**Hand-over after the visit to the gift-shop chain**

The customer sells home gifts and wants a small battery radio for kitchens and bedside tables. It should look like a 1950s table set: a two-colour case with rounded shoulders, a glossy pastel front, bright metal-look knobs and a real dial that moves. No display. They plan 50,000 a year.

What they ask for:

- **Reception:** FM 88 to 108 MHz and AM 530 to 1,600 kHz. The FM aerial must reach at least 400 mm, stand upright, lean to either side or backwards, and fold away on the set.
- **Sound:** at least 0.25 W, from fresh cells until they are down to 1.25 V each.
- **Power:** ordinary AA cells (IEC LR6: 13.5 to 14.5 mm across, 49.2 to 50.5 mm long). No mains lead. The buyer changes them without a tool, and the cover opens with no more than 15 N from a finger.
- **Tuning:** their last set was hard to tune. They want at least two and a half turns of the knob from one end of the band to the other. People keep turning at the end of the band, and a finger can put 20 N on the knob. That must do no harm.
- **Knobs:** each stays on under a straight pull of 15 N.
- **Size:** the set goes into their standard gift box, 230 mm wide, 125 mm high and 95 mm deep inside, with knobs fitted and aerial folded.
- **Mass:** at most 500 g without cells, for their postage band.
- **Place of use:** dry rooms, 5 to 40 °C, an hour or two a day. It need not resist water.
- **Cost:** 11 US dollars ex works, without cells.

They have no preferred suppliers or processes. They will judge a sample first by its look on the shelf, then by how the tuning feels.

**Design reasoning**

Positions are in mm: x from the middle of the case, z up from the table, depth back from the front face.

**1. What the brief loads**

The box sets the outline, and the 20 N finger sets the tuning drive. At the 17.8 mm grip it gives 20 × 8.9 = 178 N mm, far more than a small tuning capacitor's stops should see. The aerial is a lever of nearly half a metre on a thin back wall.

**2. Loudspeaker beside the dial**

I want a 76 mm loudspeaker. Stacked, speaker (76), dial bezel (about 39) and knob recess (20.6) need 136 mm before any walls, and the box gives 125. So the speaker sits left at x = -42 and the dial right at x = 41.5, with three knobs in a row below it at 29 mm pitch. The cells stand upright in a bay in the back. The magnet ends at depth 28.8 and the bay's floor at 43.5, which leaves 14.7 mm for leads.

**3. A moulded case**

Wood would suit the period. At this size the case has about 0.07 m² of wall, so 8 mm plywood weighs 0.07 × 8 × 0.65 = 0.36 kg. That leaves 0.14 kg for everything else, and loudspeaker and aerial alone take 0.1. ABS at 2.2 mm comes to about 0.16 kg, takes a gloss from the mould and carries its bosses for nothing.

The shells part at depth 35. A 1 mm lip on the rear shell bottoms in a rebate and leaves an even 0.4 mm line between the colours.

**4. Four cells and a bridge amplifier**

Allow 1 V lost in each output stage, with 8 ohm.
- Four cells at 1.25 V, single-ended: 1.5 V peak, 1.5² / 16 = 0.14 W. Too little.
- Three cells with a bridge: 2 × (1.875 - 1) = 1.75 V peak, 0.19 W. Too little.
- Four cells with a bridge: 3 V peak, a ceiling of 0.56 W before the resistance of cells and contacts.

So it is four cells and a bridge.

**5. Tuning by cord**

The capacitor turns 180 degrees, so a knob straight on its shaft gives half a turn. A reduction of at least 5 to 1 is needed.

Gears would have to span the 44.3 mm between the tuning and dial axes. At 5 to 1 the large gear has a radius of 44.3 × 5/6 = 36.9 mm, but the volume shaft stands only 33.5 mm from the dial's axis. An idler would solve that at the price of another part and more backlash.

A cord needs no such sizes. It runs on a 50 mm drum and twice round a 7.5 mm waist on the tuning shaft. With the 0.5 mm cord that is 50.5 / 8 = 6.3 to 1, or 3.16 turns. The drum's rim clears the volume control's bush by 3.5 mm.

The cord is also the safety clutch. A spring in the wheel stretches 9 mm at 0.45 N/mm, about 4 N. The cord then slips at an estimated 90 N mm on the wheel, however hard the finger pushes.

The wheel's face is the scale and turns behind a fixed orange-red needle, so no pointer carriage or rail is needed.

**6. Knobs that go on by hand**

Band and volume use stock controls with 6 mm split, splined shafts. Their knobs press on the two springing halves by narrow lands. The tuning shaft is solid, so that knob's hub is slit into two jaws instead, and an open steel ring, bent from 7 × 0.6 mm strip, clasps them. Every knob has a board screw about 15 mm away, and the volume and tuning knobs have two, because pushing a knob on bends the board.

**7. Holding cells and door**

Each cell place is 15 mm wide and takes the largest cell. A coil spring presses 4.3 mm × 1.35 N/mm = 5.8 N on a 50.3 mm cell. The longest cell leaves the spring 5.7 mm, and it is solid at 3. The door hooks in by two tongues and closes with a moulded U-shaped latch. A ribbon lifts the cells out.

**8. The aerial's lever**

The bought aerial has a hinge, a swivel and an M3 foot. The foot is drawn between two cheeks that are 0.06 mm tight on it, to keep it from turning about its single screw. Two ribs, 8 mm high, run inside the back from z = 43 up into the top wall and spread the load.

**9. Making at 50,000 a year**

- Shells, door, knobs, rod holders, needle: moulded ABS. The front mould has one slide, for the trim ribs that run round the side. The knobs are chrome plated.
- Lens: moulded acrylic. Dial wheel: moulded acetal with two slides for the cord groove.
- Mask, door pad, speaker seal, grille cloth: die-cut.
- Tuning shaft: turned brass.
- Cell contacts and speaker clamps: stamped steel, plated.
- Springs: coiled. Knob ring: bent from hard-rolled stainless strip. Board: FR4, with its electronic parts, which are not drawn, soldered on.
- Bought: loudspeaker, controls, capacitor, ferrite rod, telescopic aerial, panel bush, E-clip, cord, ribbon, screws, washers, solder tag, feet.

**10. Assembly**

1. Fit mask, lens, needle and cloth to the front shell, then seal, loudspeaker and three clamps.
2. Wax the ferrite rod into its holders. Thread the spring on the dial wheel's hook and tie the cord to it.
3. Build the board: capacitor, controls, rod, bush, tuning shaft, E-clip, wheel. Wind the cord.
4. Lower the board into the front shell and drive five screws.
5. Fit contacts, ribbon and aerial to the rear shell. Solder the leads.
6. Close with four screws. Spread the ring over a taper on to the tuning knob's jaws. Push on the knobs, stick on the feet, fit cells and door.

**11. Check against the brief**

- Box 230 × 125 × 95: met. The set is 205 wide over the side ribs, 108.5 high and 83.5 deep from knobs to aerial foot.
- Mass 500 g: estimated at about 420 g, to be weighed.
- Aerial 400 mm: met, 478 mm from hinge to tip. It tilts through 180 degrees, swivels and folds on to a rest.
- Bands: to be tested after alignment.
- Sound 0.25 W: to be tested. With 1.6 ohm allowed for cells and contacts, the peak at 1.25 V a cell falls to 2.5 V, and I estimate 2.5² / 16 = 0.39 W.
- AA cells, no tool: met. The 15 mm places take 14.5 mm cells, the shortest cell still gets (10.2 - 7) × 1.35 = 4.3 N, and a finger works the latch.
- Door 15 N: to be tested. A latch 16 mm wide would take up to 22 N for its whole travel, which would miss. It is therefore 9 mm wide, and my estimates run from 4 N to let go up to 22 × 9/16 = 12 N; whether it still keeps the door shut when the set is dropped has to be tested.
- Tuning 2.5 turns: met, 3.16 between the capacitor's stops and 2.8 between the outermost marks of the scale.
- 20 N at the band's end: the cord should slip; to be tested. The capacitor's maker must first say what its stops take; if that is under 90 N mm, the cord needs a softer spring.
- Knob pull 15 N: to be tested. The pointer knobs hold an estimated 19 N at their loosest. The tuning knob's jaws alone would miss at their loosest fit, with an estimated 10 N (19 N at mid tolerance), and less as the ABS relaxes. A tighter slit hub would be harder to push on and more highly stressed. Instead a steel spring ring clasps the two jaws, as steel keeps its force where ABS relaxes. Its tips are sprung 0.31 to 0.45 mm at about 147 N/mm, which puts 45 to 66 N on each jaw. With friction taken as 0.2, the ring alone holds 2 × 45 × 0.2 = 18 N at its loosest. At the tightest, jaws and ring grip with about 28 + 2 × 66 × 0.2 = 54 N, and the shaft's taper adds a quarter, so the knob goes on with about 70 N from the palm. The ring is one more part to pay for.
- Dry rooms: met; the case is not sealed and need not be. Whether a station holds from 5 to 40 °C is to be tested. How long cells last at an hour or two a day has to be worked out from the circuit's current.
- Cost 11 dollars: not costed; it has to be priced at 50,000 a year before release. Stock controls, the cord in place of gears, marks moulded into the wheel and a single slide in the front mould serve it.
- Look and feel: two colours, chromed knobs and a moving dial are drawn; the customer has yet to judge them, and the tuning, on a sample.

Trade-offs I accept:
- The scale has marks but no figures; the customer has still to be asked about that.
- The band dots stand 9 degrees each side of upright, while the switch steps 15 each side.
- The trim ribs are solid along the side and may show slight sink, as may the bars. This one stays open, as looks come first: if mouldings show it, the ribs must stand out less and the bars be cored deeper.
- A rod holder can be threaded on the wrong way round.
- The moulds of rear shell and door have steep shut-offs, and the battery bay has sharp corners.

design.py (build123d, millimetres) builds the pieces and their assembly, and ends with product, the parts list, where each made piece names the folder of its shop programs. Its other words: bodies: what moves as one, the first standing still; joins: how the copies of a body hold; joints: a tree, each at 0 in the pose drawn; after: joints that move first; holds_by: the pair that keeps a setting, or hand, or load; couples: gears, screws, belts and cables; springs: their two ends; cables: drawn only; order: each copy with the way it comes from, and how far; show: about six seconds of the product at work; in_place: wound, tied or threaded where it sits; limbs: a latch, tab or flap that bends as part of its piece; yearly: how many are made in a year; spec: the ratings, loads, sizes and flows of such a product; turn: leaves its place by turning; tolerances: datums, sizes and fits that matter, by piece. Part 1 of 2:

FILE: design.py
"""Retro AM/FM table radio. Places are (x, z) as seen from the front; depths run back from the front face."""
from math import acos, atan2, copysign, cos, degrees, dist, radians, sin, sqrt, tan

from build123d import *


# Case
WALL, DRAFT = 2.2, 1.5
BOTTOM, TOP = 1.5, 108.5
CROWN_X, CROWN_ARC, CROWN_R = -50, 54, {-1: (900,), 1: (850, 1000, 1150)}  # arcs to the left and right of the highest point
RAKE_AT, RAKE_R = (5, 80), 106  # arc of the left end
RIGHT_X, RIGHT_LEAN = 95, 5
CORNER_R = {(-65, 0): 27, (95, 0): 23, (100, 100): 25, (-100, 110): 25}
SEAM, REVEAL, FRONT_R = 35, 0.4, 14
BACK, BACK_R = 64, 11
LIP, LIP_H, LIP_PLAY = 1, 2.5, 0.15
CASE_SCREWS = {(-80, 93): 120, (85, 82): 45, (60, 12.5): -90, (-62, 15.5): -120}  # place: way of its rib
CASE_BOSS, WELL_D, WELL_FLOOR = 16, 6.6, 2
BOSS_D, PILOT_D, SCREW_HOLE, SCREW_L, RIB_T = 5.8, 2.3, 3.2, 9.5, 1.2  # 2.9 thread-forming screws
SKIN, MOAT_W = 1.6, 1.1  # the face is thinned in and round each boss, so that it doesn't sink
FEET_X, FEET_REACH, FOOT_D, FOOT_H = (-45, 66), (-17, 13.5), 8, 1.8  # before and behind the seam

# Grille and trim
OVAL_AT, OVAL_W, OVAL_H = (-43, 55), 53, 68
BAR_LENGTHS, BAR_PITCH, BAR_R, BAR_SUNK, BAR_TIP = (51, 65, 74, 79, 84), 12.3, 3.8, 0.5, 8
BAR_CORE_R = 2.6
TRIM_Z, TRIM_PITCH, TRIM_W, TRIM_FRONT, TRIM_SIDE = 65.5, 10.3, 4.6, 2.3, 3.1
TRIM_R, TRIM_FADE_R, TRIM_FADE = 13.5, 55, 21
TRIM_CORE_W, TRIM_CORE_R = 1.2, 8

# Dial
DIAL_X, DIAL_Z = 41.5, 59
DIAL_AT = (DIAL_X, DIAL_Z)
MASK_R, MASK_DROP, MASK_BASE, MASK_T, LENS_T = 36, 9, -5.5, 1, 1.5  # heights are from the dial's axis
BEZEL_W, BEZEL_H = 3.4, 2.7
WINDOW_R, WINDOW_SILL, WINDOW_SILL_W, WINDOW_SHOULDER = 23, 6, 27, 16
NEEDLE_W = 1
NEEDLE_T, NEEDLE_FOOT = 1.2, (8, 4)
VESTIGE, NEEDLE_GATE = 0.5, 2  # room for the gates' stubs: a flat on the lens's crown, a pocket under the needle's foot
TICKS = {18.5: (-62, -38, 0, 40, 65, 100), 13: (-55, -20, 20, 65, 105)}
TICK_L, TICK_W, TICK_DEEP = 3.5, 0.8, 0.3
DIAL_SET = 20  # clockwise from the capacitor's mid travel, where its flats stand square
DIAL_TURN = 180  # between the capacitor's own stops
DIAL_RANGE = (-DIAL_TURN / 2 - DIAL_SET, DIAL_TURN / 2 - DIAL_SET)

# Knobs
KNOB_Z, KNOB_PITCH = 25.5, 29
BAND_AT, VOLUME_AT, TUNING_AT = KNOBS_AT = [(DIAL_X + k * KNOB_PITCH, KNOB_Z) for k in (-1, 0, 1)]
RECESS_D, RECESS_DEEP, KNOB_BASE = 20.6, 1.5, 1
SKIRT_D, SKIRT_H, GRIP_D, GRIP_H, KNOB_H, GRIP_DRAFT = 19.4, 3.5, 17.8, 11, 13, 3
FLUTES, FLUTE_R, FLUTE_DEEP, DIMPLE_AT, DIMPLE_D = 16, 1.9, 0.6, 5.6, 1.6
BAND_SET, VOLUME_SET = 15, -120  # clockwise from upright
BAND_MARKS, VOLUME_MARKS, MARK_D = (13.2, 9), (12.3, -VOLUME_SET), 0.9  # radius and angle of the dots that the dimples are read by
VOLUME_ARC, ARC_W = 226, 0.6
BAND_STEP, VOLUME_TURN, VOLUME_CLICK = 30, 270, 30  # the volume clicks on at its first dot, and stops at its second
SHAFT_D, SPLINES, SPLINE_L, SPLINE_W, SPLINE_DEEP, SPLIT_W = 6, 18, 7, 0.4, 0.25, 1  # standard 6 mm split, splined shaft
KNURL_L, SHAFT_HOLE = 6, 7  # the tuning shaft's end has a straight knurl, sized over its crests
NOSE_D, NOSE_L = 5.8, 2  # its tip tapers, clear of the stiff roots of the knob's jaws
KNOB_HUB_D, KNOB_CEILING, KNOB_LEAD_IN, GRIP_FIT = 9, 10.2, 1.3, 0.09
RELIEF_D, LAND_W = 6.2, 1  # a pointer knob's bore grips by two lands, across its shaft's split
BORE_LIMITS = {"Pointer knob": [-0.04, 0.04], "Tuning knob": [-0.06, 0.02]}  # as moulded; the core pins are ground to suit
SLIT_L, SLIT_W, SLIT_DEEP, SLIT_R = 11, 1.2, KNOB_CEILING + 0.7, 0.5  # across the tuning knob's hub
RING_W, RING_T, RING_FIT = 7, 0.6, 0.05  # the spring ring round its jaws; before it is fitted, its tips stand 0.38 further in

# Cord drive, 6.3 to 1: the cord lies round the dial wheel and twice round the tuning shaft, where it slips at the stops
CORD_D, CORD_DEPTH, WRAPS, WRAP_PITCH = 0.5, 7.7, 2, 0.6
WHEEL_FRONT, WHEEL_W, WEB_T, HUB_D = 4.5, 5, 1.6, 8.2
DRUM_D, DRUM_FLANGE, DRUM_RIM, GROOVE_FLOOR, GROOVE_W, GATE_W, GATE_H = 50, 1.5, 1.7, 0.8, 1.8, 3, 1.6
SPOOL_D, SPOOL_L, WAIST_D, WAIST_L, WAIST_FLANK = 9.5, 5.8, 7.5, 4.2, 0.3  # the wraps are 1.9 wide, and walk 1.9 over the band
JOURNAL_D, JOURNAL_PLAY, END_PLAY, SHAFT_CHAMFER = 4, 0.04, 0.1, 0.4
BEARING_L, BEARING_HEAD = 10, 1.5  # panel bush M7 x 0.75
CLIP_D, CLIP_T, GROOVE_D, CLIP_LAND = 7, 0.6, 3.2, 1.5  # E-clip DIN 6799
TENSION_D, TENSION_WIRE, TENSION_COILS, TENSION_FREE, TENSION_L = 3, 0.4, 28, 16, 25  # the cord's spring has closed eyes, and pulls with 4 N
TENSION_SKEW, BIGHT_L = 20, 14  # these put the spring's hook where the dial's window never shows it
HOOK_W, HOOK_ROOT, HOOK_TOP, HOOK_H, HOOK_NOSE, HOOK_NOSE_T, HOOK_WINDOW = 1.3, 2.2, 0.9, 3.5, 2.2, 1.2, 3.2

# Board and what it carries
BOARD_FRONT, BOARD_T, BOARD_X, BOARD_Z, BOARD_R = 12, 1.6, (1, 81), (16.5, 93), 3
BOARD_BACK = BOARD_FRONT + BOARD_T
BOARD_SCREWS = [(27, 20.5), (56, 20.5), (77, 40), (6, 89), (74, 89)]
CONTROL_D, CONTROL_L, BUSH_D, BUSH_L, BUSH_HOLE = 16.5, 20, 7, 7, 7.3  # 16 mm controls with M7 x 0.75 bushes
KEY_X, KEY_HOLE, PIN_PITCH = 7.8, 3, 5  # their locating tab takes the torque at the stops
VOLUME_PINS, BAND_PINS = [[(PIN_PITCH * k, 12) for k in range(-n, n + 1)] for n in (2, 1)]
CAP_W, CAP_H, CAP_SHAFT, CAP_FLATS, CAP_SCREWS, CAP_SCREW_HOLE = 20, 12, 5.5, 4, (-7, 7), 2.7  # 20 mm film capacitor, M2.5
SOCKET_DEEP, SOCKET_FLOOR = BOARD_BACK - CAP_SHAFT - WHEEL_FRONT, 1.3  # in the dial wheel
SHOULDER = BOARD_FRONT - BEARING_HEAD - END_PLAY  # depth of the tuning shaft's shoulder, from which its lengths run
KNOB_BORE_L = KNOB_BASE + CONTROL_L - BOARD_BACK
SHAFT_END, WAIST_AT, CLIP_AT = SHOULDER - KNOB_BASE + KNOB_BORE_L, SPOOL_L / 2, BEARING_HEAD + BEARING_L + 2 * END_PLAY
JOURNAL_L = CLIP_AT + CLIP_T + CLIP_LAND
CAP_PINS, PIN_HOLE = [(x, y) for x in (-11, 11) for y in (-6, 0, 6)], 1.3
ROD_AT, ROD_D, ROD_L, ROD_RISE, COIL_D, COIL_L = (40, 80), 8, 70, 14, 10, 24
HOLDERS_X, HOLDER_W, HOLDER_T, HOLDER_BOSS, PEG_AT, PEG_D, PEG_HOLE = (16, 64), 14, 3, 8.6, 5, 2.4, 2.5

# Loudspeaker
SPEAKER_AT, SPEAKER_D, SPEAKER_H, SPEAKER_RIM, SPEAKER_TRAY, SPEAKER_FLOOR, SPEAKER_CUP = (-42, 55), 76, 24, 4, 13, 54, 36
CLOTH_T, GASKET_T, BASKET_T, SEAT_PLAY = 0.5, 1, 0.5, 0.3
SEAL_T, SEAL_SQUEEZE = 3, 0.9  # a foam ring, which keeps the rim pressed on its clamps
SPEAKER_FRONT = WALL + CLOTH_T + SEAL_T - SEAL_SQUEEZE
CLAMP_R, CLAMP_WAYS, CLAMP_W, CLAMP_T, CLAMP_BEND_R, CLAMP_REACH = 44, (45, 165, 285), 8, 1, 1, 8
CLAMP_LEG = BOARD_FRONT + CLAMP_T - (SPEAKER_FRONT + GASKET_T + BASKET_T)

# Battery bay for four AA cells (IEC LR6), in its own frame with z inward from the back
BAY_AT, BAY_DEEP, BAY_WALL, CELL_PITCH, CELL_D, CELL_L = (0, 47), 18.5, 2, 15, 14.3, 50.3
CELLS_X = [(k - 1.5) * CELL_PITCH for k in range(4)]
BAY_W, BAY_L, CELL_AXIS = 4 * CELL_PITCH + 0.6, 58, BAY_DEEP - CELL_D / 2
CONTACT_W, CONTACT_H, CONTACT_T, CONTACT_R, CONTACT_PLAY, PIP_D, PIP_H = 12, 13.5, 0.5, 1, 0.2, 2.6, 0.8
TAG_W, TAG_L, TAG_EYE, TAG_SLOT, TAG_FOLD = 4, 7, 1.6, 1.2, 45  # each contact's tag passes through the floor and is bent over
TAG_EYE_Y, TAG_BEND_Y, TAG_ARC = CELL_D / 2 + TAG_L - TAG_W / 2, CELL_D / 2 + BAY_WALL - 0.9, 1.5 * CONTACT_T * radians(TAG_FOLD)
LINKS, ENDS = [(-CELL_PITCH, -1), (0, 1), (CELL_PITCH, -1)], [(CELLS_X[0], 1), (CELLS_X[3], 1)]  # x, end of the bay
LINK_PIPS, END_PIPS = (-CELL_PITCH / 2, CELL_PITCH / 2), (0,)
SPRING_D, SPRING_WIRE, SPRING_COILS, SPRING_FREE = 5.4, 0.5, 4, 10.2
SPRING_L = BAY_L - 2 * CONTACT_T - PIP_H - CELL_L
DOOR_W, DOOR_L, DOOR_R, DOOR_PLAY, PAD = 66.4, 64.4, 3, 0.2, (56, 20, 3)
TONGUES_Y, TONGUE_W, TONGUE_L, TONGUE_T, TONGUE_ROOM = (-16, 16), 9, 3, 1.6, 6
LATCH_W, LATCH_T, LATCH_DEEP, LATCH_ROOM, LATCH_CATCH = 9, 1.8, 14, 7.1, 1
BARB_PLAY, BARB_SLOPE = 0.4, 0.4  # the barb rises 0.6 as the U is squeezed; its tip has both of these to pass under the wall
RIBBON_Y, RIBBON_W, RIBBON_T, RIBBON_TAIL = 17, 10, 0.2, 30  # lifts the cells out
LATCH_X, LATCH_SWING, DOOR_SWING, HOOK_PLAY = DOOR_W / 2 + 3, 6.5, 25, 0.2
DOOR_PIVOT = (BAY_AT[0] - DOOR_W / 2, BACK, BAY_AT[1])

# Telescopic aerial
AERIAL_X, AERIAL_Z = 62, 86  # its hinge
AERIAL_RISE = 43.5
TUBE_D, TUBE_L, TUBE_STEP, NECK, CAP_D, CAP_L = 5, 93, 0.75, 5.5, 5.6, 5
PULLED = (1, 1, 0.5, 6, 8)  # how far each section is drawn out
SECTION_L, STROKE = TUBE_L - 3, 74
STUB_D, STUB_L, STUB_FLAT, STUB_SCREW, SEAT_H, REST_X = 7, 16, 3, 11, 1, -25  # M3 foot on the back
CHEEK_T, CHEEK_H, CHEEK_L, CHEEK_FIT, BRACE_H, BRACE_L, BRACE_SPAN = 2.6, 4.5, 13, 0.06, 8, 64, 13  # what carries the foot
SWIVEL_AT, SPIGOT_D, SPIGOT_L = 4, 3, 4  # the fork turns in that foot
PLATE_D, PLATE_T, SOLDER_TAG_T, WASHER_T = 9, 0.8, 0.3, 0.5  # under the aerial screw's head
AERIAL_DEPTH = BACK + SEAT_H + STUB_FLAT

BASE = (Align.CENTER, Align.CENTER, Align.MIN)
HANG = (Align.CENTER, Align.CENTER, Align.MAX)
CUT = Mode.SUBTRACT


def at(depth):
    """The plane at that depth, facing the front."""
    return Plane.XZ.offset(-depth)


def on(place, depth, turn=0):
    """A frame at that place and depth, with z toward the front."""
    return Location((place[0], depth, place[1]), (90, 0, turn))


def behind(place, depth):
    """The same with z toward the back."""
    return Location((place[0], depth, place[1]), (-90, 0, 0))


def polar(centre, r, angle):
    return centre[0] + r * cos(radians(angle)), centre[1] + r * sin(radians(angle))


def slope(angle):
    return tan(radians(angle))


def peg(d, length, mode=Mode.ADD, draft=0.6):
    """A drafted boss or core pin along z, d across at z = 0 and wider beyond."""
    Cone(d / 2, d / 2 + length * slope(draft), length, align=BASE, mode=mode)


def way(a, b):
    return degrees(atan2(b[1] - a[1], b[0] - a[0]))


CLAMPS_AT = [polar(SPEAKER_AT, CLAMP_R, a) for a in CLAMP_WAYS]
BOSSES = {BOARD_FRONT: BOARD_SCREWS + CLAMPS_AT, CASE_BOSS: list(CASE_SCREWS)}  # by the depth of their tops
TRIMS_Z = [TRIM_Z + k * TRIM_PITCH for k in (-1, 0, 1)]
GATE_WAY = way(TUNING_AT, DIAL_AT)  # at mid travel the wheel's gate faces away from the tuning shaft
GATE = Pos(DRUM_D / 2, 0, WHEEL_FRONT - CORD_DEPTH) * Rot(Z=180 - TENSION_SKEW)  # where the cord enters the wheel, x along its spring
HOOK = GATE * Pos(BIGHT_L + TENSION_L - TENSION_WIRE, 0, CORD_DEPTH - WHEEL_FRONT - WEB_T)  # on the web's back, at the face that the spring pulls on
BAY = on(BAY_AT, BACK)
STUB_SCREW_AT = (AERIAL_X, AERIAL_Z - STUB_SCREW)
TAG_BEND = Pos(0, TAG_BEND_Y, 2 * CONTACT_T)
TAG_END = TAG_BEND * Rot(X=TAG_FOLD) * Pos(Y=-TAG_ARC) * TAG_BEND.inverse()  # takes a tag's end from flat to bent


def right_end(z):
    return RIGHT_X + (z - BOTTOM) * slope(RIGHT_LEAN)


def case_outline(inset=0):
    with BuildSketch() as outline:
        with BuildLine():
            ends = []
            for side, radii in CROWN_R.items():
                point, heading = (CROWN_X, TOP - inset), (side, 0)
                for r in radii:
                    arc = JernArc(point, heading, r - inset, -side * degrees(CROWN_ARC / r))
                    point, heading = arc @ 1, arc % 1
                ends.append(point)
            Polyline(ends[0], (ends[0].X, 0), (ends[1].X, 0), ends[1])
        make_face()
        with BuildSketch(mode=Mode.INTERSECT):
            with Locations(RAKE_AT):
                Circle(RAKE_R - inset)
                Rectangle(2 * RAKE_R, 2 * RAKE_R, align=(Align.MIN, Align.CENTER))
        Polygon((-120, BOTTOM + inset), *[(right_end(z) - inset / cos(radians(RIGHT_LEAN)), z) for z in (BOTTOM + inset, 120)], (-120, 120), align=None, mode=Mode.INTERSECT)
        for corner, r in CORNER_R.items():
            fillet(outline.vertices().sort_by_distance((*corner, 0))[0], r - inset)
    return outline.sketch


def case_half(rim, face, edge_r, inset=0):
    """Solid half of the case from its rim to its face, drafted, with a rounded edge."""
    with BuildPart() as half:
        with BuildSketch(at(rim)):
            add(case_outline(inset))
        extrude(amount=abs(face - rim) - inset, dir=(0, 1 if face > rim else -1, 0), taper=DRAFT)
        fillet(half.edges().group_by(Axis.Y)[-1 if face > rim else 0], edge_r - inset)
    return half.part


def bar(length, r, tip):
    """A round bar along x with long-nosed ends."""
    with BuildPart() as part:
        with BuildSketch():
            Rectangle(length - 2 * tip, 2 * r)
            with GridLocations(length - 2 * tip, 1, 2, 1):
                Ellipse(tip, r)
            split(bisect_by=Plane.XZ)
        revolve(axis=Axis.X)
    return part.part


def bars():
    return [((OVAL_AT[0], OVAL_AT[1] + (k - 2) * BAR_PITCH), length) for k, length in enumerate(BAR_LENGTHS)]


def rib_start(z):
    return DIAL_X + sqrt(MASK_R**2 - (z - DIAL_Z + MASK_DROP) ** 2) - 3


def trim_rib(z):
    """A rib from the bezel round the right corner, which sinks into the side before the seam."""
    start = rib_start(z)
    side = right_end(z) - (SEAM - TRIM_R) * slope(DRAFT) + TRIM_SIDE - TRIM_FRONT
    with BuildPart() as rib:
        with BuildLine(Plane.XY.offset(z)):
            Line((start, 0), (side - TRIM_R, 0))
            JernArc((side - TRIM_R, 0), (1, 0), TRIM_R, 90)
            JernArc((side, TRIM_R), (0, 1), TRIM_FADE_R, TRIM_FADE)
        with BuildSketch(Plane((start, 0, z), x_dir=(0, 0, 1), z_dir=(1, 0, 0))):
            with BuildLine():
                crest = ThreePointArc((-0.36 * TRIM_W, TRIM_FRONT - 1.2), (0, TRIM_FRONT), (0.36 * TRIM_W, TRIM_FRONT - 1.2))
                Polyline(crest @ 1, (0.6 * TRIM_W, -2), (-0.6 * TRIM_W, -2), crest @ 0)
            make_face()
        sweep()
    return rib.part


def trim_core(z):
    """The groove behind that rib, as far round the corner as the core draws."""
    start, end = rib_start(z) + 8, right_end(z) - SEAM * slope(DRAFT) - WALL
    with BuildPart() as core:
        add(on(((start + end) / 2, z), 0) * tapered(end - start, TRIM_CORE_W, -FRONT_R, -0.3, draft=0.5))
        fillet(core.edges().group_by(Axis.Y)[0].sort_by(Axis.X)[-1], TRIM_CORE_R)
    return core.part


def half_round(grow=0):
    """Outline of mask, lens and bezel about the dial's axis."""
    with BuildSketch() as shape:
        with Locations((0, -MASK_DROP)):
            Circle(MASK_R + grow)
        with Locations((0, MASK_BASE - grow)):
            Rectangle(3 * MASK_R, 2 * MASK_R, align=(Align.CENTER, Align.MIN), mode=Mode.INTERSECT)
        if grow < BEZEL_W:  # the bezel's own corners are mitred
            fillet(shape.vertices().group_by(Axis.Y)[0], 1 + grow)
    return shape.sketch


def fan_window():
    shoulder = sqrt(WINDOW_R**2 - WINDOW_SHOULDER**2)
    with BuildSketch() as shape:
        with BuildLine():
            arc = ThreePointArc((shoulder, WINDOW_SHOULDER), (0, WINDOW_R), (-shoulder, WINDOW_SHOULDER))
            Polyline(arc @ 1, (-WINDOW_SILL_W / 2, WINDOW_SILL), (WINDOW_SILL_W / 2, WINDOW_SILL), arc @ 0)
        make_face()
        fillet(shape.vertices(), 0.5)
    return shape.sketch


def boss_ribs(start, end):
    """Ribs from the case screws' bosses out into the wall, thinnest at start."""
    with BuildPart() as ribs:
        with BuildSketch(at(start)):
            with Locations(*[Location(place, angle) for place, angle in CASE_SCREWS.items()]):
                Rectangle(16, RIB_T - 0.2, align=(Align.MIN, Align.CENTER))
        extrude(amount=abs(end - start), dir=(0, 1 if end > start else -1, 0), taper=-0.5)
    return ribs.part


def front_room():
    """The hollow of the front shell, less all that stands in it."""
    skin = case_half(SEAM, 0, FRONT_R, SKIN)
    with BuildPart() as room:
        add(case_half(SEAM, 0, FRONT_R, WALL))
        for place, length in bars():
            add(on(place, WALL + 0.1) * bar(length - 5, BAR_CORE_R, BAR_TIP - 3))
        with BuildSketch(at(SPEAKER_FRONT + 2.3)):  # ring seat of the loudspeaker
            with Locations(SPEAKER_AT):
                Circle(SPEAKER_D / 2 + 1.7)
                Circle(SPEAKER_D / 2 + SEAT_PLAY, mode=CUT)
        extrude(amount=SPEAKER_FRONT + 4, taper=-0.6, mode=CUT)
        with Locations(*[on(place, RECESS_DEEP + WALL) for place in KNOBS_AT]):
            peg(RECESS_D + 3, WALL, CUT, 10)
        for z in TRIMS_Z:
            add(trim_core(z))
        with BuildPart():  # a moat round each boss
            with Locations(*[behind(place, 0) for places in BOSSES.values() for place in places]):
                peg(BOSS_D + 2 * MOAT_W, BOARD_FRONT, draft=1)
            add(skin, mode=Mode.INTERSECT)
        for top, places in BOSSES.items():
            with Locations(*[on(place, top) for place in places]):
                peg(BOSS_D, top, CUT, 0.5)
        add(boss_ribs(CASE_BOSS - 1, 0), mode=CUT)
        with BuildPart():  # pilot holes, as deep as the moats
            for top, places in BOSSES.items():
                with Locations(*[behind(place, 0) for place in places]):
                    peg(PILOT_D - top * slope(0.5), top, draft=0.5)
            add(skin, mode=Mode.INTERSECT)
    return room.part

def make_front_shell():
    with BuildPart() as bezel:
        with BuildSketch(Plane.XY.offset(-0.5)):
            add(half_round(BEZEL_W + 0.2))
        extrude(amount=BEZEL_H + 0.5, taper=20)
        fillet(bezel.edges().group_by(Axis.Z)[-1], 0.7)
    with BuildPart() as shell:
        add(case_half(SEAM, 0, FRONT_R))
        add([on(place, BAR_SUNK) * bar(length, BAR_R, BAR_TIP) for place, length in bars()])
        add([trim_rib(z) for z in TRIMS_Z])
        add(on(DIAL_AT, 0) * bezel.part)
        add(front_room(), mode=CUT)
        with BuildSketch(at(SEAM)):  # rebate for the rear shell's lip
            add(case_outline(WALL - LIP - LIP_PLAY))
        extrude(amount=LIP_H - REVEAL, mode=CUT)
        with BuildSketch(on(OVAL_AT, WALL)):  # sound slots between the bars
            Ellipse(OVAL_W / 2, OVAL_H / 2)
            with GridLocations(1, BAR_PITCH, 1, len(BAR_LENGTHS)):
                Rectangle(2 * OVAL_W, 2 * BAR_R + 0.1, mode=CUT)
        extrude(amount=WALL, mode=CUT)
        with BuildSketch(on(DIAL_AT, 0)):  # seat of mask and lens
            add(half_round(0.25))
        extrude(amount=BEZEL_H + 1, mode=CUT)
        with BuildSketch(on(DIAL_AT, WALL)):  # opening behind the window, with a notch for the needle's foot
            offset(fan_window(), 1.2)
            with Locations((0, WINDOW_SILL - NEEDLE_FOOT[1] / 2 - 0.5)):
                Rectangle(NEEDLE_FOOT[0] + 0.3, NEEDLE_FOOT[1] + 0.3)
                Rectangle(NEEDLE_GATE + 2 * VESTIGE, NEEDLE_FOOT[1] + 0.3 + 2 * VESTIGE)
        extrude(amount=WALL, mode=CUT)
        with Locations(*[on(place, RECESS_DEEP) for place in KNOBS_AT]):
            peg(RECESS_D, 2, CUT, 2)
            Cylinder(SHAFT_HOLE / 2, WALL, align=HANG, mode=CUT)
        with BuildSketch(at(0)):  # marks of band and volume
            with Locations(*[polar(place, r, 90 + side * angle) for place, (r, angle) in ((BAND_AT, BAND_MARKS), (VOLUME_AT, VOLUME_MARKS)) for side in (-1, 1)]):
                Circle(MARK_D / 2)
            with BuildLine(mode=Mode.PRIVATE):
                arc = CenterArc(VOLUME_AT, VOLUME_MARKS[0], 90 - VOLUME_ARC / 2, VOLUME_ARC)
            SlotArc(arc, ARC_W)
        extrude(amount=-TICK_DEEP, mode=CUT)
    return shell.part


def tapered(width, length, start, end, r=0, places=((0, 0),), draft=1):
    """Drafted blocks along z, width x length at end and larger toward start."""
    with BuildPart() as block:
        with BuildSketch(Plane.XY.offset(end)):
            with Locations(*places):
                RectangleRounded(width, length, r) if r else Rectangle(width, length)
        extrude(amount=abs(end - start), dir=(0, 0, 1 if start > end else -1), taper=-draft)
    return block.part


def bay_room():
    """What is hollow in the battery bay, in the bay's frame."""
    edge, slot = DOOR_W / 2 + DOOR_PLAY, CONTACT_T + CONTACT_PLAY
    with BuildPart() as room:
        add(tapered(BAY_W, BAY_L - 3.2, 0, BAY_DEEP))
        add(tapered(1.4, 40, BAY_DEEP, BAY_DEEP - 4, places=[(k * CELL_PITCH, 0) for k in (-1, 0, 1)]), mode=CUT)  # ribs between the cells
        add(tapered(BAY_W, RIBBON_W + 1, 0, BAY_DEEP + RIBBON_T, places=[(0, RIBBON_Y)]))  # bed of the ribbon
        for places, width in ((LINKS, CONTACT_W + CELL_PITCH), (ENDS, CONTACT_W)):  # a T slot for each contact
            add(tapered(width + CONTACT_PLAY, slot, 0, BAY_DEEP, places=[(x, end * (BAY_L - slot) / 2) for x, end in places], draft=0.5))
            add(tapered(width - 2.6, 2, 0, BAY_DEEP, places=[(x, end * (BAY_L / 2 - 1.3)) for x, end in places], draft=0.5))
        with Locations(*[(x, end * (BAY_L - TAG_SLOT) / 2, BAY_DEEP) for x, end in LINKS + ENDS]):
            Box(TAG_W + 0.6, TAG_SLOT, BAY_WALL, align=BASE)
        add(tapered(2 * edge, DOOR_L + 2 * DOOR_PLAY, -1, WALL, DOOR_R + DOOR_PLAY))
        with Locations(*[(-edge, y, WALL - HOOK_PLAY) for y in TONGUES_Y]):
            Box(10, TONGUE_W + 1, TONGUE_ROOM - WALL + HOOK_PLAY, align=BASE)
        with Locations((edge + LATCH_ROOM / 2 - 0.2, 0, -1)):
            Box(LATCH_ROOM + 0.4, LATCH_W + 1, WALL + BAY_WALL + 1, align=BASE)
        with Locations((edge + LATCH_ROOM, 0, WALL - BARB_PLAY)):
            Box(3 * LATCH_CATCH, LATCH_W + 1, 1, align=BASE)  # play for the barb
    return room.part


def make_rear_shell():
    rim, cheek = SEAM + REVEAL, tapered(CHEEK_T - 2 * (CHEEK_H - STUB_FLAT) * slope(1), CHEEK_L, 0, SEAT_H + CHEEK_H)
    with BuildPart() as room:
        add(case_half(rim, BACK, BACK_R, WALL))
        add(boss_ribs(rim + 2, BACK), mode=CUT)
        add(on(STUB_SCREW_AT, BACK) * tapered(RIB_T, BRACE_L, 0, WALL + BRACE_H, places=[(-BRACE_SPAN / 2, 0), (BRACE_SPAN / 2, 0)], draft=0.5), mode=CUT)  # braces behind the aerial
    with BuildPart() as shell:
        add(case_half(rim, BACK, BACK_R))
        add(room.part, mode=CUT)
        with BuildSketch(at(rim)):
            add(case_outline(WALL - LIP))
            add(case_outline(WALL), mode=CUT)
        extrude(amount=LIP_H)
        with Locations(*[behind(place, CASE_BOSS) for place in CASE_SCREWS]):  # screw wells
            peg(WELL_D + 3.2, BACK - CASE_BOSS - 2)
            Cylinder(SCREW_HOLE / 2, WELL_FLOOR, align=BASE, mode=CUT)
            with Locations((0, 0, WELL_FLOOR)):
                peg(WELL_D, BACK, CUT)
        add(BAY * tapered(BAY_W + 2 * BAY_WALL, BAY_L + 2 * BAY_WALL, 1, BAY_DEEP + BAY_WALL, 2))
        add(BAY * tapered(DOOR_W + 2 * WALL, DOOR_L + 2 * WALL, 1, WALL + BAY_WALL, DOOR_R + 2))
        add(BAY * bay_room(), mode=CUT)
        with Locations(behind(STUB_SCREW_AT, BACK)):  # the screw draws the aerial's foot tight between two cheeks
            Box(STUB_D + 2 * CHEEK_T, CHEEK_L, SEAT_H, align=BASE)
            with GridLocations(STUB_D + CHEEK_T - CHEEK_FIT, 1, 2, 1):
                add(cheek)
            Cylinder(SCREW_HOLE / 2, 4 * WALL, mode=CUT)
        add(behind((REST_X, AERIAL_Z - (TUBE_D + WALL) / 2 - 0.1), BACK) * tapered(12, WALL, -1, SEAT_H + STUB_FLAT + 2))  # the folded aerial lies on it
    return shell.part


def make_battery_door():
    edge, catch = DOOR_W / 2, DOOR_W / 2 + DOOR_PLAY + LATCH_ROOM
    root, leg, bend_x, bend_r = edge + 0.2, catch - 0.5, LATCH_X, 0.8
    with BuildPart() as latch:
        with BuildSketch(Plane.XZ):  # a U that springs, with a barb and a tab for the finger; its legs meet before it is overstrained
            with BuildLine():
                outer = ThreePointArc((bend_x - bend_r - LATCH_T, LATCH_DEEP), (bend_x, LATCH_DEEP + bend_r + LATCH_T), (bend_x + bend_r + LATCH_T, LATCH_DEEP))
                inner = ThreePointArc((bend_x + bend_r, LATCH_DEEP), (bend_x, LATCH_DEEP + bend_r), (bend_x - bend_r, LATCH_DEEP))
                Polyline(outer @ 1, (leg - 0.6, WALL + 5), (catch + LATCH_CATCH, WALL + BARB_SLOPE + 0.5), (catch + LATCH_CATCH, WALL + BARB_SLOPE), (leg, WALL), (leg - 0.1, -2),
                         (bend_x + bend_r + 0.3, -2), inner @ 0)
                Polyline(inner @ 1, (root + LATCH_T, 0), (edge - 1, 0), (edge - 1, WALL), (root, WALL), outer @ 0)
            make_face()
        extrude(amount=LATCH_W, both=True)
        with BuildSketch(Plane.YZ):  # its sides, drafted both ways from the door's inner face
            side = [(LATCH_W / 2 - abs(z - WALL) * slope(1), z) for z in (-3, WALL, 2 * LATCH_DEEP)]
            Polygon(*side, *[(-y, z) for y, z in reversed(side)], align=None)
        extrude(amount=DOOR_W, mode=Mode.INTERSECT)
    with BuildPart() as door:
        with BuildSketch(Plane.XY.offset(WALL)):
            RectangleRounded(DOOR_W, DOOR_L, DOOR_R)
        extrude(amount=-WALL, taper=1)
        with Locations(*[(-edge - TONGUE_L, y, WALL) for y in TONGUES_Y]):
            Box(TONGUE_L + TONGUE_T, TONGUE_W, TONGUE_T, align=(Align.MIN, Align.CENTER, Align.MIN))
        add(latch.part)
    return door.part


def make_door_pad():
    with BuildPart() as pad:
        with BuildSketch():
            RectangleRounded(*PAD[:2], 2)
        extrude(amount=PAD[2])
    return pad.part


def contact(pips):
    """A flat plate with a tag, and a pip for each cell; y runs from the cell's axis toward the bay's floor."""
    with BuildPart() as plate:
        with BuildSketch() as blank:
            with Locations((0, CELL_D / 2)):
                Rectangle(CONTACT_W + max(pips) - min(pips), CONTACT_H, align=(Align.CENTER, Align.MAX))
                Rectangle(TAG_W, TAG_L, align=(Align.CENTER, Align.MIN))
            fillet(blank.vertices().group_by(Axis.Y)[0] + blank.vertices().group_by(Axis.Y)[-1], CONTACT_R)
            with Locations((0, TAG_EYE_Y)):
                Circle(TAG_EYE / 2, mode=CUT)  # takes the lead, and the die's pilot
        extrude(amount=CONTACT_T)
        for z, mode in ((CONTACT_T, Mode.ADD), (0, CUT)):
            with Locations(*[(x, 0, z) for x in pips]):
                Cone(PIP_D / 2 + PIP_H, PIP_D / 2, PIP_H, align=BASE, mode=mode)
    return plate.part


def folded(flat):
    """The contact with its tag bent over the slot's edge."""
    with BuildPart() as plate:
        add(flat)
        split(bisect_by=Plane.XZ.offset(-TAG_BEND_Y))
        revolve(plate.faces().sort_by(Axis.Y)[-1], Axis(TAG_BEND.position, (1, 0, 0)), TAG_FOLD)
        add(TAG_END * flat.split(Plane.XZ.offset(-TAG_BEND_Y - TAG_ARC), Keep.BOTTOM))
    return plate.part


def make_link_contact():
    return folded(contact(LINK_PIPS))


def make_end_contact():
    return folded(contact(END_PIPS))


def coil(d, wire, length):
    with BuildPart() as spring:
        Cylinder(d / 2, length, align=BASE)
        Hole(d / 2 - wire)
    return spring.part


def make_cell_spring():
    return coil(SPRING_D, SPRING_WIRE, SPRING_L)


def make_cord_spring():
    return coil(TENSION_D, TENSION_WIRE, TENSION_L)


def make_dial_mask():
    with BuildPart() as mask:
        with BuildSketch():
            add(half_round())
            add(fan_window(), mode=CUT)
        extrude(amount=MASK_T)
    return mask.part


def make_lens():
    with BuildPart() as lens:
        with BuildSketch():
            add(half_round())
            split(bisect_by=Plane.ZX.offset(MASK_R - MASK_DROP - VESTIGE), keep=Keep.BOTTOM)
        extrude(amount=LENS_T, taper=2)
    return lens.part


def make_index_needle():
    with BuildPart() as needle:
        with BuildSketch():
            with Locations((0, WINDOW_SILL - 0.5)):
                Rectangle(*NEEDLE_FOOT, align=(Align.CENTER, Align.MAX))
                Rectangle(NEEDLE_W, WINDOW_R - WINDOW_SILL + 1.4, align=(Align.CENTER, Align.MIN))
        extrude(amount=NEEDLE_T)
    return needle.part


def make_grille_cloth():
    with BuildPart() as cloth:
        Cylinder(SPEAKER_D / 2, CLOTH_T, align=BASE)
    return cloth.part


def make_speaker_seal():
    with BuildPart() as seal:
        Cylinder((SPEAKER_D + SEAT_PLAY) / 2, SEAL_T, align=BASE)
        Hole(SPEAKER_D / 2 - SPEAKER_RIM)
    return seal.part


def plain_knob():
    """A fluted shell, and a hub that is pushed on the shaft."""
    top_r = GRIP_D / 2 - (GRIP_H - SKIRT_H) * slope(GRIP_DRAFT)
    with BuildPart() as knob:
        with BuildSketch(Plane.XZ):
            with BuildLine():
                skirt = Polyline((0, KNOB_H), (0, 0), (SKIRT_D / 2, 0), (SKIRT_D / 2 - 0.05, SKIRT_H - 1))
                shoulder = RadiusArc(skirt @ 1, (GRIP_D / 2, SKIRT_H), -1.3)
                grip = Line(shoulder @ 1, (top_r, GRIP_H))
                TangentArc((0, KNOB_H), grip @ 1, tangent=(1, 0))
            make_face()
        revolve(axis=Axis.Z)
        with PolarLocations(GRIP_D / 2 + FLUTE_R - FLUTE_DEEP, FLUTES):
            with Locations(Location((0, 0, SKIRT_H + 0.1), (0, -GRIP_DRAFT, 0))):
                Cylinder(FLUTE_R, KNOB_H, align=BASE, mode=CUT)
        with BuildSketch():  # cored out round the hub
            Circle(GRIP_D / 2 - 2)
        extrude(amount=KNOB_CEILING, taper=GRIP_DRAFT, mode=CUT)
        peg(KNOB_HUB_D, KNOB_CEILING)
        Cylinder((SHAFT_D - GRIP_FIT) / 2, KNOB_BORE_L, align=BASE, mode=CUT)
        Cone(SHAFT_D / 2 + 0.3, (SHAFT_D - GRIP_FIT) / 2, KNOB_LEAD_IN, align=BASE, mode=CUT)
        with Locations((0, 0, KNOB_BORE_L)):  # the shaft ends on this step
            Cone(SHAFT_D / 2 - 0.9, SHAFT_D / 2 - 1, 2.6, align=BASE, mode=CUT)
    return knob.part


def make_tuning_knob():
    """Its shaft is solid, so its hub is slit into two jaws that spring, and it goes on by hand."""
    with BuildPart() as slit:
        add(tapered(SLIT_L, SLIT_W, 0, SLIT_DEEP, draft=0.5))
        fillet(slit.edges().group_by(Axis.Z)[-1].filter_by(Axis.X), SLIT_R)
    with BuildPart() as knob:
        add(plain_knob())
        add(slit.part, mode=CUT)
    return knob.part


def make_knob_ring():
    """An open ring of spring strip, as it sits round the tuning knob's hub, with its mouth over the slit."""
    with BuildPart() as ring:
        peg(KNOB_HUB_D - RING_FIT + 2 * RING_T, RING_W)
        peg(KNOB_HUB_D - RING_FIT, RING_W, CUT)
        with Locations((KNOB_HUB_D / 4, 0, 0)):
            Box(KNOB_HUB_D, 2 * KNOB_HUB_D, 3 * RING_W, align=(Align.MIN, Align.CENTER, Align.CENTER), mode=CUT)
    return ring.part


def make_pointer_knob():
    """With a dimple in line with its shaft's split, and splines in its bore. Its hub is whole, and presses only where the shaft's halves spring."""
    spline = tapered(2 * SPLINE_DEEP - 0.15, SPLINE_W - 0.15, KNOB_BORE_L, KNOB_LEAD_IN, draft=0.6)
    with BuildPart() as knob:
        add(plain_knob())
        with BuildSketch():
            Circle(RELIEF_D / 2)
            Rectangle(2 * RELIEF_D, LAND_W, mode=CUT)
        extrude(amount=KNOB_BORE_L, mode=CUT)
        with Locations((0, DIMPLE_AT, KNOB_H - 0.35)):
            Sphere(DIMPLE_D / 2 + 0.2, mode=CUT)
        with PolarLocations(SHAFT_D / 2, SPLINES, 180 / SPLINES):
            add(spline)
    return knob.part


def cord_gate():
    """A closed eye straight through the wheel's rim, which keeps the slack cord."""
    return Location(GATE.position, (0, 90, 0)) * tapered(GATE_H, GATE_W, DRUM_FLANGE, -DRUM_RIM - 0.5, 0.3)


def hook_window():
    """Through the wheel's web, up to the underside of the hook's nose."""
    return HOOK * tapered(HOOK_WINDOW, HOOK_WINDOW, WEB_T, HOOK_NOSE_T - HOOK_H, places=[(HOOK_WINDOW / 2, 0)], draft=3)


def make_dial_wheel():
    """A drum for the cord, its gate on x. Its face is the scale; the cord's spring lies in its back, on a hook.
    The spring's eye passes the hook's nose only with the spring turned square to it, and board."""
    floor, rim, groove = DRUM_D / 2, DRUM_D / 2 + DRUM_FLANGE, WHEEL_FRONT - CORD_DEPTH
    with BuildPart() as hook:
        with BuildSketch(Plane.XZ):
            Polygon((-HOOK_ROOT, 0), (-HOOK_TOP, -HOOK_H), (HOOK_NOSE, -HOOK_H), (HOOK_NOSE, 0), align=None)
        extrude(amount=HOOK_W, both=True)
        add(tapered(4 * HOOK_NOSE, HOOK_W, 0, -HOOK_H), mode=Mode.INTERSECT)
    with BuildPart() as wheel:
        with BuildSketch(Plane.XZ):
            Polygon((0, 0), (0, -WEB_T), (floor - DRUM_RIM - 0.1, -WEB_T), (floor - DRUM_RIM, -WHEEL_W), (rim, -WHEEL_W), (rim, 0), align=None)
            with Locations((floor, groove)):
                Polygon((0, GROOVE_FLOOR / 2), (0, -GROOVE_FLOOR / 2), (DRUM_FLANGE, -GROOVE_W / 2), (DRUM_FLANGE, GROOVE_W / 2), align=None, mode=CUT)
        revolve(axis=Axis.Z)
        with Locations((0, 0, WHEEL_FRONT - BOARD_FRONT + 0.5)):
            peg(HUB_D, BOARD_FRONT - WHEEL_FRONT - 1)
        add(HOOK * hook.part)
        add([cord_gate(), hook_window()], mode=CUT)
        with BuildSketch(Plane.XY.offset(-SOCKET_DEEP)):  # two flats on the capacitor's shaft
            Circle(SHAFT_D / 2 + 0.03)
            Rectangle(CAP_FLATS + 0.06, 2 * SHAFT_D, rotation=-GATE_WAY, mode=Mode.INTERSECT)
        extrude(amount=-WHEEL_W, mode=CUT)
        CounterBoreHole(CAP_SCREW_HOLE / 2, 2.7, SOCKET_DEEP - SOCKET_FLOOR)
        with BuildSketch():
            for r, angles in TICKS.items():
                with Locations(*[Rot(Z=DIAL_SET - GATE_WAY - a) * Pos(0, r) for a in angles]):
                    Rectangle(TICK_W, TICK_L)
        extrude(amount=-TICK_DEEP, mode=CUT)
    return wheel.part

def make_tuning_shaft():
    """Its shoulder at z = 0 and an E-clip hold it in the bush; the cord runs in its waist, and the knob sits on its knurl."""
    with BuildPart() as shaft:
        with BuildSketch(Plane.XZ):
            Polygon((0, 0), (SHAFT_D / 2, 0), (SHAFT_D / 2, SHAFT_END - NOSE_L), (NOSE_D / 2, SHAFT_END), (0, SHAFT_END), align=None)
            Rectangle(SPOOL_D / 2, SPOOL_L, align=Align.MIN)
            Rectangle((JOURNAL_D - JOURNAL_PLAY) / 2, JOURNAL_L, align=(Align.MIN, Align.MAX))
            with Locations((WAIST_D / 2, WAIST_AT)):
                Polygon(*[(r, side * z) for side, r, z in ((1, 0, WAIST_L / 2), (-1, 0, WAIST_L / 2), (-1, (SPOOL_D - WAIST_D) / 2, WAIST_L / 2 + WAIST_FLANK),
                                                           (1, (SPOOL_D - WAIST_D) / 2, WAIST_L / 2 + WAIST_FLANK))], align=None, mode=CUT)
            with Locations((GROOVE_D / 2, -CLIP_AT)):
                Rectangle(JOURNAL_D, CLIP_T + 0.05, align=(Align.MIN, Align.MAX), mode=CUT)
        revolve(axis=Axis.Z)
        ends = shaft.edges().filter_by(GeomType.CIRCLE).group_by(Axis.Z)
        chamfer(ends[0] + ends[-1], SHAFT_CHAMFER)
    return shaft.part


def shifted(place, offsets):
    return [(place[0] + x, place[1] + z) for x, z in offsets]


HOLDER_SCREWS = [(x, ROD_AT[1]) for x in HOLDERS_X]
BOARD_HOLES = {SCREW_HOLE: BOARD_SCREWS + HOLDER_SCREWS, BUSH_HOLE: [*KNOBS_AT, DIAL_AT], PEG_HOLE: shifted((0, PEG_AT), HOLDER_SCREWS),
               CAP_SCREW_HOLE: shifted(DIAL_AT, [(0, z) for z in CAP_SCREWS]), KEY_HOLE: shifted((KEY_X, 0), [BAND_AT, VOLUME_AT])}


def make_circuit_board():
    """Parts stand on +z, toward the back; y is the product's -z."""
    pins = shifted(VOLUME_AT, VOLUME_PINS) + shifted(BAND_AT, BAND_PINS) + shifted(DIAL_AT, CAP_PINS)
    with BuildPart() as board:
        with BuildSketch():
            with Locations((sum(BOARD_X) / 2, -sum(BOARD_Z) / 2)):
                RectangleRounded(BOARD_X[1] - BOARD_X[0], BOARD_Z[1] - BOARD_Z[0], BOARD_R)
            for d, places in {**BOARD_HOLES, PIN_HOLE: pins}.items():
                with Locations(*[(x, -z) for x, z in places]):
                    Circle(d / 2, mode=CUT)
        extrude(amount=BOARD_T)
    return board.part


def make_rod_holder():
    """Stands on the board at y = 0, screwed from below; a peg keeps it from turning."""
    with BuildPart() as holder:
        with BuildSketch():
            Rectangle(HOLDER_W, ROD_RISE, align=(Align.CENTER, Align.MIN))
            with Locations((0, ROD_RISE)):
                Circle(HOLDER_W / 2)
                Circle(ROD_D / 2 + 0.15, mode=CUT)
        extrude(amount=HOLDER_T / 2, both=True)
        with Locations(behind((0, 0), 0)):
            Cylinder(BOSS_D / 2, HOLDER_BOSS + 1, align=BASE)
            Cone(PILOT_D / 2, PILOT_D / 2 - 0.1, HOLDER_BOSS, align=BASE, mode=CUT)
            with Locations((-PEG_AT, 0)):
                Cylinder(PEG_D / 2, BOARD_T, align=HANG)
    return holder.part


def make_speaker_clamp():
    with BuildPart() as clamp:
        with BuildSketch(Plane.XZ) as section:
            Polygon((CLAMP_W / 2, 0), (CLAMP_W / 2, CLAMP_T), (CLAMP_T - CLAMP_REACH, CLAMP_T), (CLAMP_T - CLAMP_REACH, CLAMP_LEG), (-CLAMP_REACH, CLAMP_LEG), (-CLAMP_REACH, 0), align=None)
            for corner, r in (((CLAMP_T - CLAMP_REACH, CLAMP_T, 0), CLAMP_BEND_R), ((-CLAMP_REACH, 0, 0), CLAMP_BEND_R + CLAMP_T)):
                fillet(section.vertices().sort_by_distance(corner)[0], r)
        extrude(amount=CLAMP_W / 2, both=True)
        fillet(clamp.edges().filter_by(Axis.Z).group_by(Axis.X)[-1] + clamp.edges().filter_by(Axis.X).group_by(Axis.Z)[-1], CLAMP_T)
        Hole(SCREW_HOLE / 2)
    return clamp.part


# Bought parts
def control_body(depth, pins):
    """Its bush passes through the board, which lies on z = 0, and its pins are bent forward into it."""
    with BuildPart() as body:
        Cylinder(CONTROL_D / 2, depth, align=HANG)
        fillet(body.edges().sort_by(Axis.Z)[0], 0.8)
        Cylinder(BUSH_D / 2, BUSH_L, align=BASE)
        with Locations((KEY_X, 0, 0.5)):
            Box(0.9, 2.4, 2)
        with Locations((0, 0, -2)):
            Box(PIN_PITCH * len(pins) - 2, pins[0][1] + 1.5, 1.4, align=(Align.CENTER, Align.MIN, Align.MAX))
            with Locations(*pins):
                Box(0.9, 0.4, 5, align=BASE)
            Cylinder(SHAFT_D / 2 + 0.05, CONTROL_L, align=BASE, mode=CUT)
            Cylinder(4.1, 1.1, align=BASE, mode=CUT)
    return body.part


def make_control_shaft():
    with BuildPart() as shaft:
        with Locations((0, 0, CONTROL_L)):
            Cylinder(SHAFT_D / 2, CONTROL_L + 1.9, align=HANG)
            chamfer(shaft.edges().sort_by(Axis.Z)[-1], 0.5)
            Box(SPLIT_W, 2 * SHAFT_D, SPLINE_L, align=HANG, mode=CUT)  # the two halves spring against the knob
            with PolarLocations(SHAFT_D / 2, SPLINES, 180 / SPLINES):
                Box(2 * SPLINE_DEEP, SPLINE_W, SPLINE_L, align=HANG, mode=CUT)
        with Locations((0, 0, -1.95)):
            Cylinder(4, 1, align=BASE)  # the rotor, captive in the body
    return shaft.part


def make_control_nut():
    with BuildPart() as nut:
        Cylinder(5.5, 0.5, align=BASE)
        with BuildSketch():
            RegularPolygon(5, 6, major_radius=False)
        extrude(amount=2.4)
        Hole(BUSH_D / 2)
    return nut.part


def make_tuning_bush():
    """Its head lies on the board's front, at z = 0."""
    with BuildPart() as bush:
        with BuildSketch():
            RegularPolygon(5, 6, major_radius=False)
        extrude(amount=BEARING_HEAD)
        Cylinder(BUSH_D / 2, BEARING_L, align=HANG)
        Hole(JOURNAL_D / 2)
    return bush.part


def make_e_clip():
    with BuildPart() as clip:
        with BuildSketch():
            Circle(CLIP_D / 2)
            Circle(GROOVE_D / 2, mode=CUT)
            Rectangle(CLIP_D, 0.85 * GROOVE_D, align=(Align.MIN, Align.CENTER), mode=CUT)
        extrude(amount=CLIP_T)
    return clip.part


def make_dial_cord():
    """Round the wheel at the origin, and round the shaft on x."""
    drum, waist, span = (DRUM_D + CORD_D) / 2, (WAIST_D + CORD_D) / 2, dist(DIAL_AT, TUNING_AT)
    leaves = degrees(acos((drum - waist) / span))
    height = WRAP_PITCH * (WRAPS + leaves / 180)
    middle = CORD_DEPTH - SHOULDER + WAIST_AT + WRAP_PITCH * drum / waist * DIAL_SET / 360  # at mid travel the wraps lie in the middle of the waist
    wraps = Pos(span, 0, middle - height / 2) * Rot(Z=-leaves) * Edge.make_helix(WRAP_PITCH, height, waist)
    with BuildPart() as cord:
        with BuildLine():
            arc = CenterArc((0, 0), drum, leaves, 360 - 2 * leaves)
            Line(arc @ 1, wraps @ 0)
            add(wraps)
            Line(wraps @ 1, arc @ 0)
        with BuildSketch(Plane(arc @ 0, z_dir=arc % 0)):
            Circle(CORD_D / 2)
        sweep(is_frenet=True)
    return cord.part


def make_cord_bight():
    """The cord's knotted ends, from the wheel's gate into the spring's hook."""
    with BuildSketch(Plane.XZ) as loop:
        with Locations((CORD_D, 0)):
            SlotOverall(BIGHT_L + (TENSION_WIRE - CORD_D) / 2, TENSION_WIRE + CORD_D, align=(Align.MIN, Align.CENTER))
    path = loop.wire()
    with BuildPart() as bight:
        with BuildSketch(Plane(path @ 0, z_dir=path % 0)):
            Circle(CORD_D / 2)
        sweep(path=path)
    return bight.part


def make_capacitor_body():
    with BuildPart() as body:
        Box(CAP_W, CAP_W, CAP_H, align=HANG)
        fillet(body.edges().filter_by(Axis.Z), 1.5)
        with Locations(*[(x, y, -3) for x, y in CAP_PINS]):
            Box(0.4, 1, 6, align=BASE)
            Box(2.4, 1, 0.4, align=BASE)
        Hole(SHAFT_D / 2 + 0.05, 6)
        with Locations((0, 0, -6)):
            Cylinder(4.1, 1.1, align=BASE, mode=CUT)
        with Locations(*[(0, y) for y in CAP_SCREWS]):
            Hole(1.25, 4.5)
    return body.part


def make_capacitor_rotor():
    with BuildPart() as rotor:
        with Locations((0, 0, -5.95)):
            Cylinder(SHAFT_D / 2, 5.95, align=BASE)
            Cylinder(4, 1, align=BASE)
        with BuildSketch():
            Circle(SHAFT_D / 2)
            Rectangle(CAP_FLATS, 2 * SHAFT_D, mode=Mode.INTERSECT)
        extrude(amount=CAP_SHAFT)
        with Locations((0, 0, CAP_SHAFT)):
            Hole(1.25, 5)
    return rotor.part


def make_ferrite_aerial():
    with BuildPart() as rod:
        Cylinder(ROD_D / 2, ROD_L)
        Cylinder(COIL_D / 2, COIL_L)
    return rod.part


def make_speaker_basket():
    mouth, floor, rim = SPEAKER_D / 2 - SPEAKER_RIM - 0.8, SPEAKER_FLOOR / 2, -GASKET_T
    with BuildPart() as basket:
        with BuildSketch(Plane.XZ):
            Polygon((0, -SPEAKER_TRAY), (floor, -SPEAKER_TRAY), (mouth, rim), (SPEAKER_D / 2, rim), (SPEAKER_D / 2, rim - BASKET_T), (mouth + BASKET_T, rim - BASKET_T),
                    (floor + 0.4, -SPEAKER_TRAY - BASKET_T), (SPEAKER_CUP / 2, -SPEAKER_TRAY - BASKET_T), (SPEAKER_CUP / 2, -SPEAKER_H), (0, -SPEAKER_H), align=None)
        revolve(axis=Axis.Z)
        with PolarLocations((SPEAKER_CUP + SPEAKER_FLOOR) / 4, 6):
            Hole(3)
    return basket.part


def make_speaker_cone():
    edge, neck, low = SPEAKER_D / 2 - SPEAKER_RIM, SPEAKER_CUP / 3, 0.6 - SPEAKER_TRAY
    with BuildPart() as cone:
        with BuildSketch(Plane.XZ):
            points = [(edge, -GASKET_T), (edge - 5, -GASKET_T), (neck, low), (neck / 2, low + 2.3), (0, low + 3)]
            Polygon(*points, *[(r, z + 0.25) for r, z in reversed(points)], align=None)
        revolve(axis=Axis.Z)
    return cone.part


def make_speaker_gasket():
    with BuildPart() as gasket:
        Cylinder(SPEAKER_D / 2, GASKET_T, align=HANG)
        Hole(SPEAKER_D / 2 - SPEAKER_RIM)
    return gasket.part


TERMINAL_R, TERMINAL_Z = (SPEAKER_FLOOR + SPEAKER_CUP) / 4, -SPEAKER_TRAY - BASKET_T


def make_speaker_terminals():
    with BuildPart() as terminals:
        with Locations((0, -TERMINAL_R, TERMINAL_Z)):
            Box(14, 7, 0.8, align=HANG)
    return terminals.part


def spigot(play=0):
    """The swivel's pin, captive by its head."""
    with BuildPart() as pin:
        with Locations((0, 0, -SWIVEL_AT - SPIGOT_L - play)):
            Cylinder(SPIGOT_D / 2 + play, SPIGOT_L + play, align=BASE)
            Cylinder(SPIGOT_D / 2 + 0.5 + play, 1 + 2 * play, align=BASE)
    return pin.part


def make_aerial_foot():
    """A stub with a flat and a tapped cross hole."""
    with BuildPart() as foot:
        with Locations((0, 0, -STUB_L)):
            Cylinder(STUB_D / 2, STUB_L - SWIVEL_AT, align=BASE)
        add(spigot(0.03), mode=CUT)
        with Locations((0, -STUB_FLAT, 0)):
            Box(STUB_D, STUB_D, 3 * STUB_L, align=(Align.CENTER, Align.MAX, Align.CENTER), mode=CUT)
        with Locations((0, 0, -STUB_SCREW)):
            Cylinder(1.5, 2 * STUB_D, rotation=(90, 0, 0), mode=CUT)
    return foot.part


def make_aerial_fork():
    """Its rivet is at the origin."""
    with BuildPart() as fork:
        with Locations((0, 0, -SWIVEL_AT)):
            Cylinder(STUB_D / 2, SWIVEL_AT + 2.5, align=BASE)
        fillet(fork.edges().group_by(Axis.Z)[-1], 1)
        with Locations((0, 0, -2.7)):
            Box(STUB_D, 3, STUB_L, align=BASE, mode=CUT)
        Cylinder(1, 2 * STUB_FLAT - 1, rotation=(90, 0, 0))
        add(spigot())
    return fork.part


def make_aerial_tube():
    with BuildPart() as tube:
        with Locations((0, 0, NECK)):
            Cylinder(TUBE_D / 2, TUBE_L, align=BASE)
        fillet(tube.edges().group_by(Axis.Z)[-1], 0.3)
        with Locations((0, 0, NECK + TUBE_L)):
            Hole((TUBE_D - TUBE_STEP) / 2 + 0.04, SECTION_L - 1)
        Box(3.6, 2.9, NECK, align=BASE)
        Cylinder(2.5, 2.9, rotation=(90, 0, 0))
        Cylinder(1.03, TUBE_D, rotation=(90, 0, 0), mode=CUT)
    return tube.part


def make_aerial_section(k):
    """The k-th sliding section, its mouth at z = 0; the last is solid and carries the cap."""
    with BuildPart() as section:
        Cylinder((TUBE_D - k * TUBE_STEP) / 2, SECTION_L, align=HANG)
        if k < len(PULLED):
            fillet(section.edges().group_by(Axis.Z)[-1], 0.3)
            Hole((TUBE_D - (k + 1) * TUBE_STEP) / 2 + 0.04, SECTION_L - 1)
        else:
            Cylinder(CAP_D / 2, CAP_L, align=BASE)
            fillet(section.edges().group_by(Axis.Z)[-1], 0.6)
    return section.part


def make_solder_tag():
    with BuildPart() as tag:
        with BuildSketch():
            Circle(2.75)
            Circle(SCREW_HOLE / 2, mode=CUT)
            with Locations((7, 0)):
                SlotOverall(10, 3)
            with Locations((10.5, 0)):
                Circle(0.7, mode=CUT)
        extrude(amount=SOLDER_TAG_T)
    return tag.part


def screw(d, length, head_d, head_h, point=0.3):
    """Pan head with a cross recess."""
    with BuildPart() as part:
        Cylinder(head_d / 2, head_h, align=BASE)
        fillet(part.edges().sort_by(Axis.Z)[-1], head_h / 2)
        Cylinder(d / 2, length - point, align=HANG)
        with Locations((0, 0, point - length)):
            Cone(d / 2 - point / 2, d / 2, point, align=HANG)
        with Locations((0, 0, head_h)):
            Box(d, 0.6, 1.2, align=HANG, mode=CUT)
            Box(0.6, d, 1.2, align=HANG, mode=CUT)
    return part.part


def washer(d, thickness):
    with BuildPart() as part:
        Cylinder(d / 2, thickness, align=BASE)
        Hole(SCREW_HOLE / 2)
    return part.part
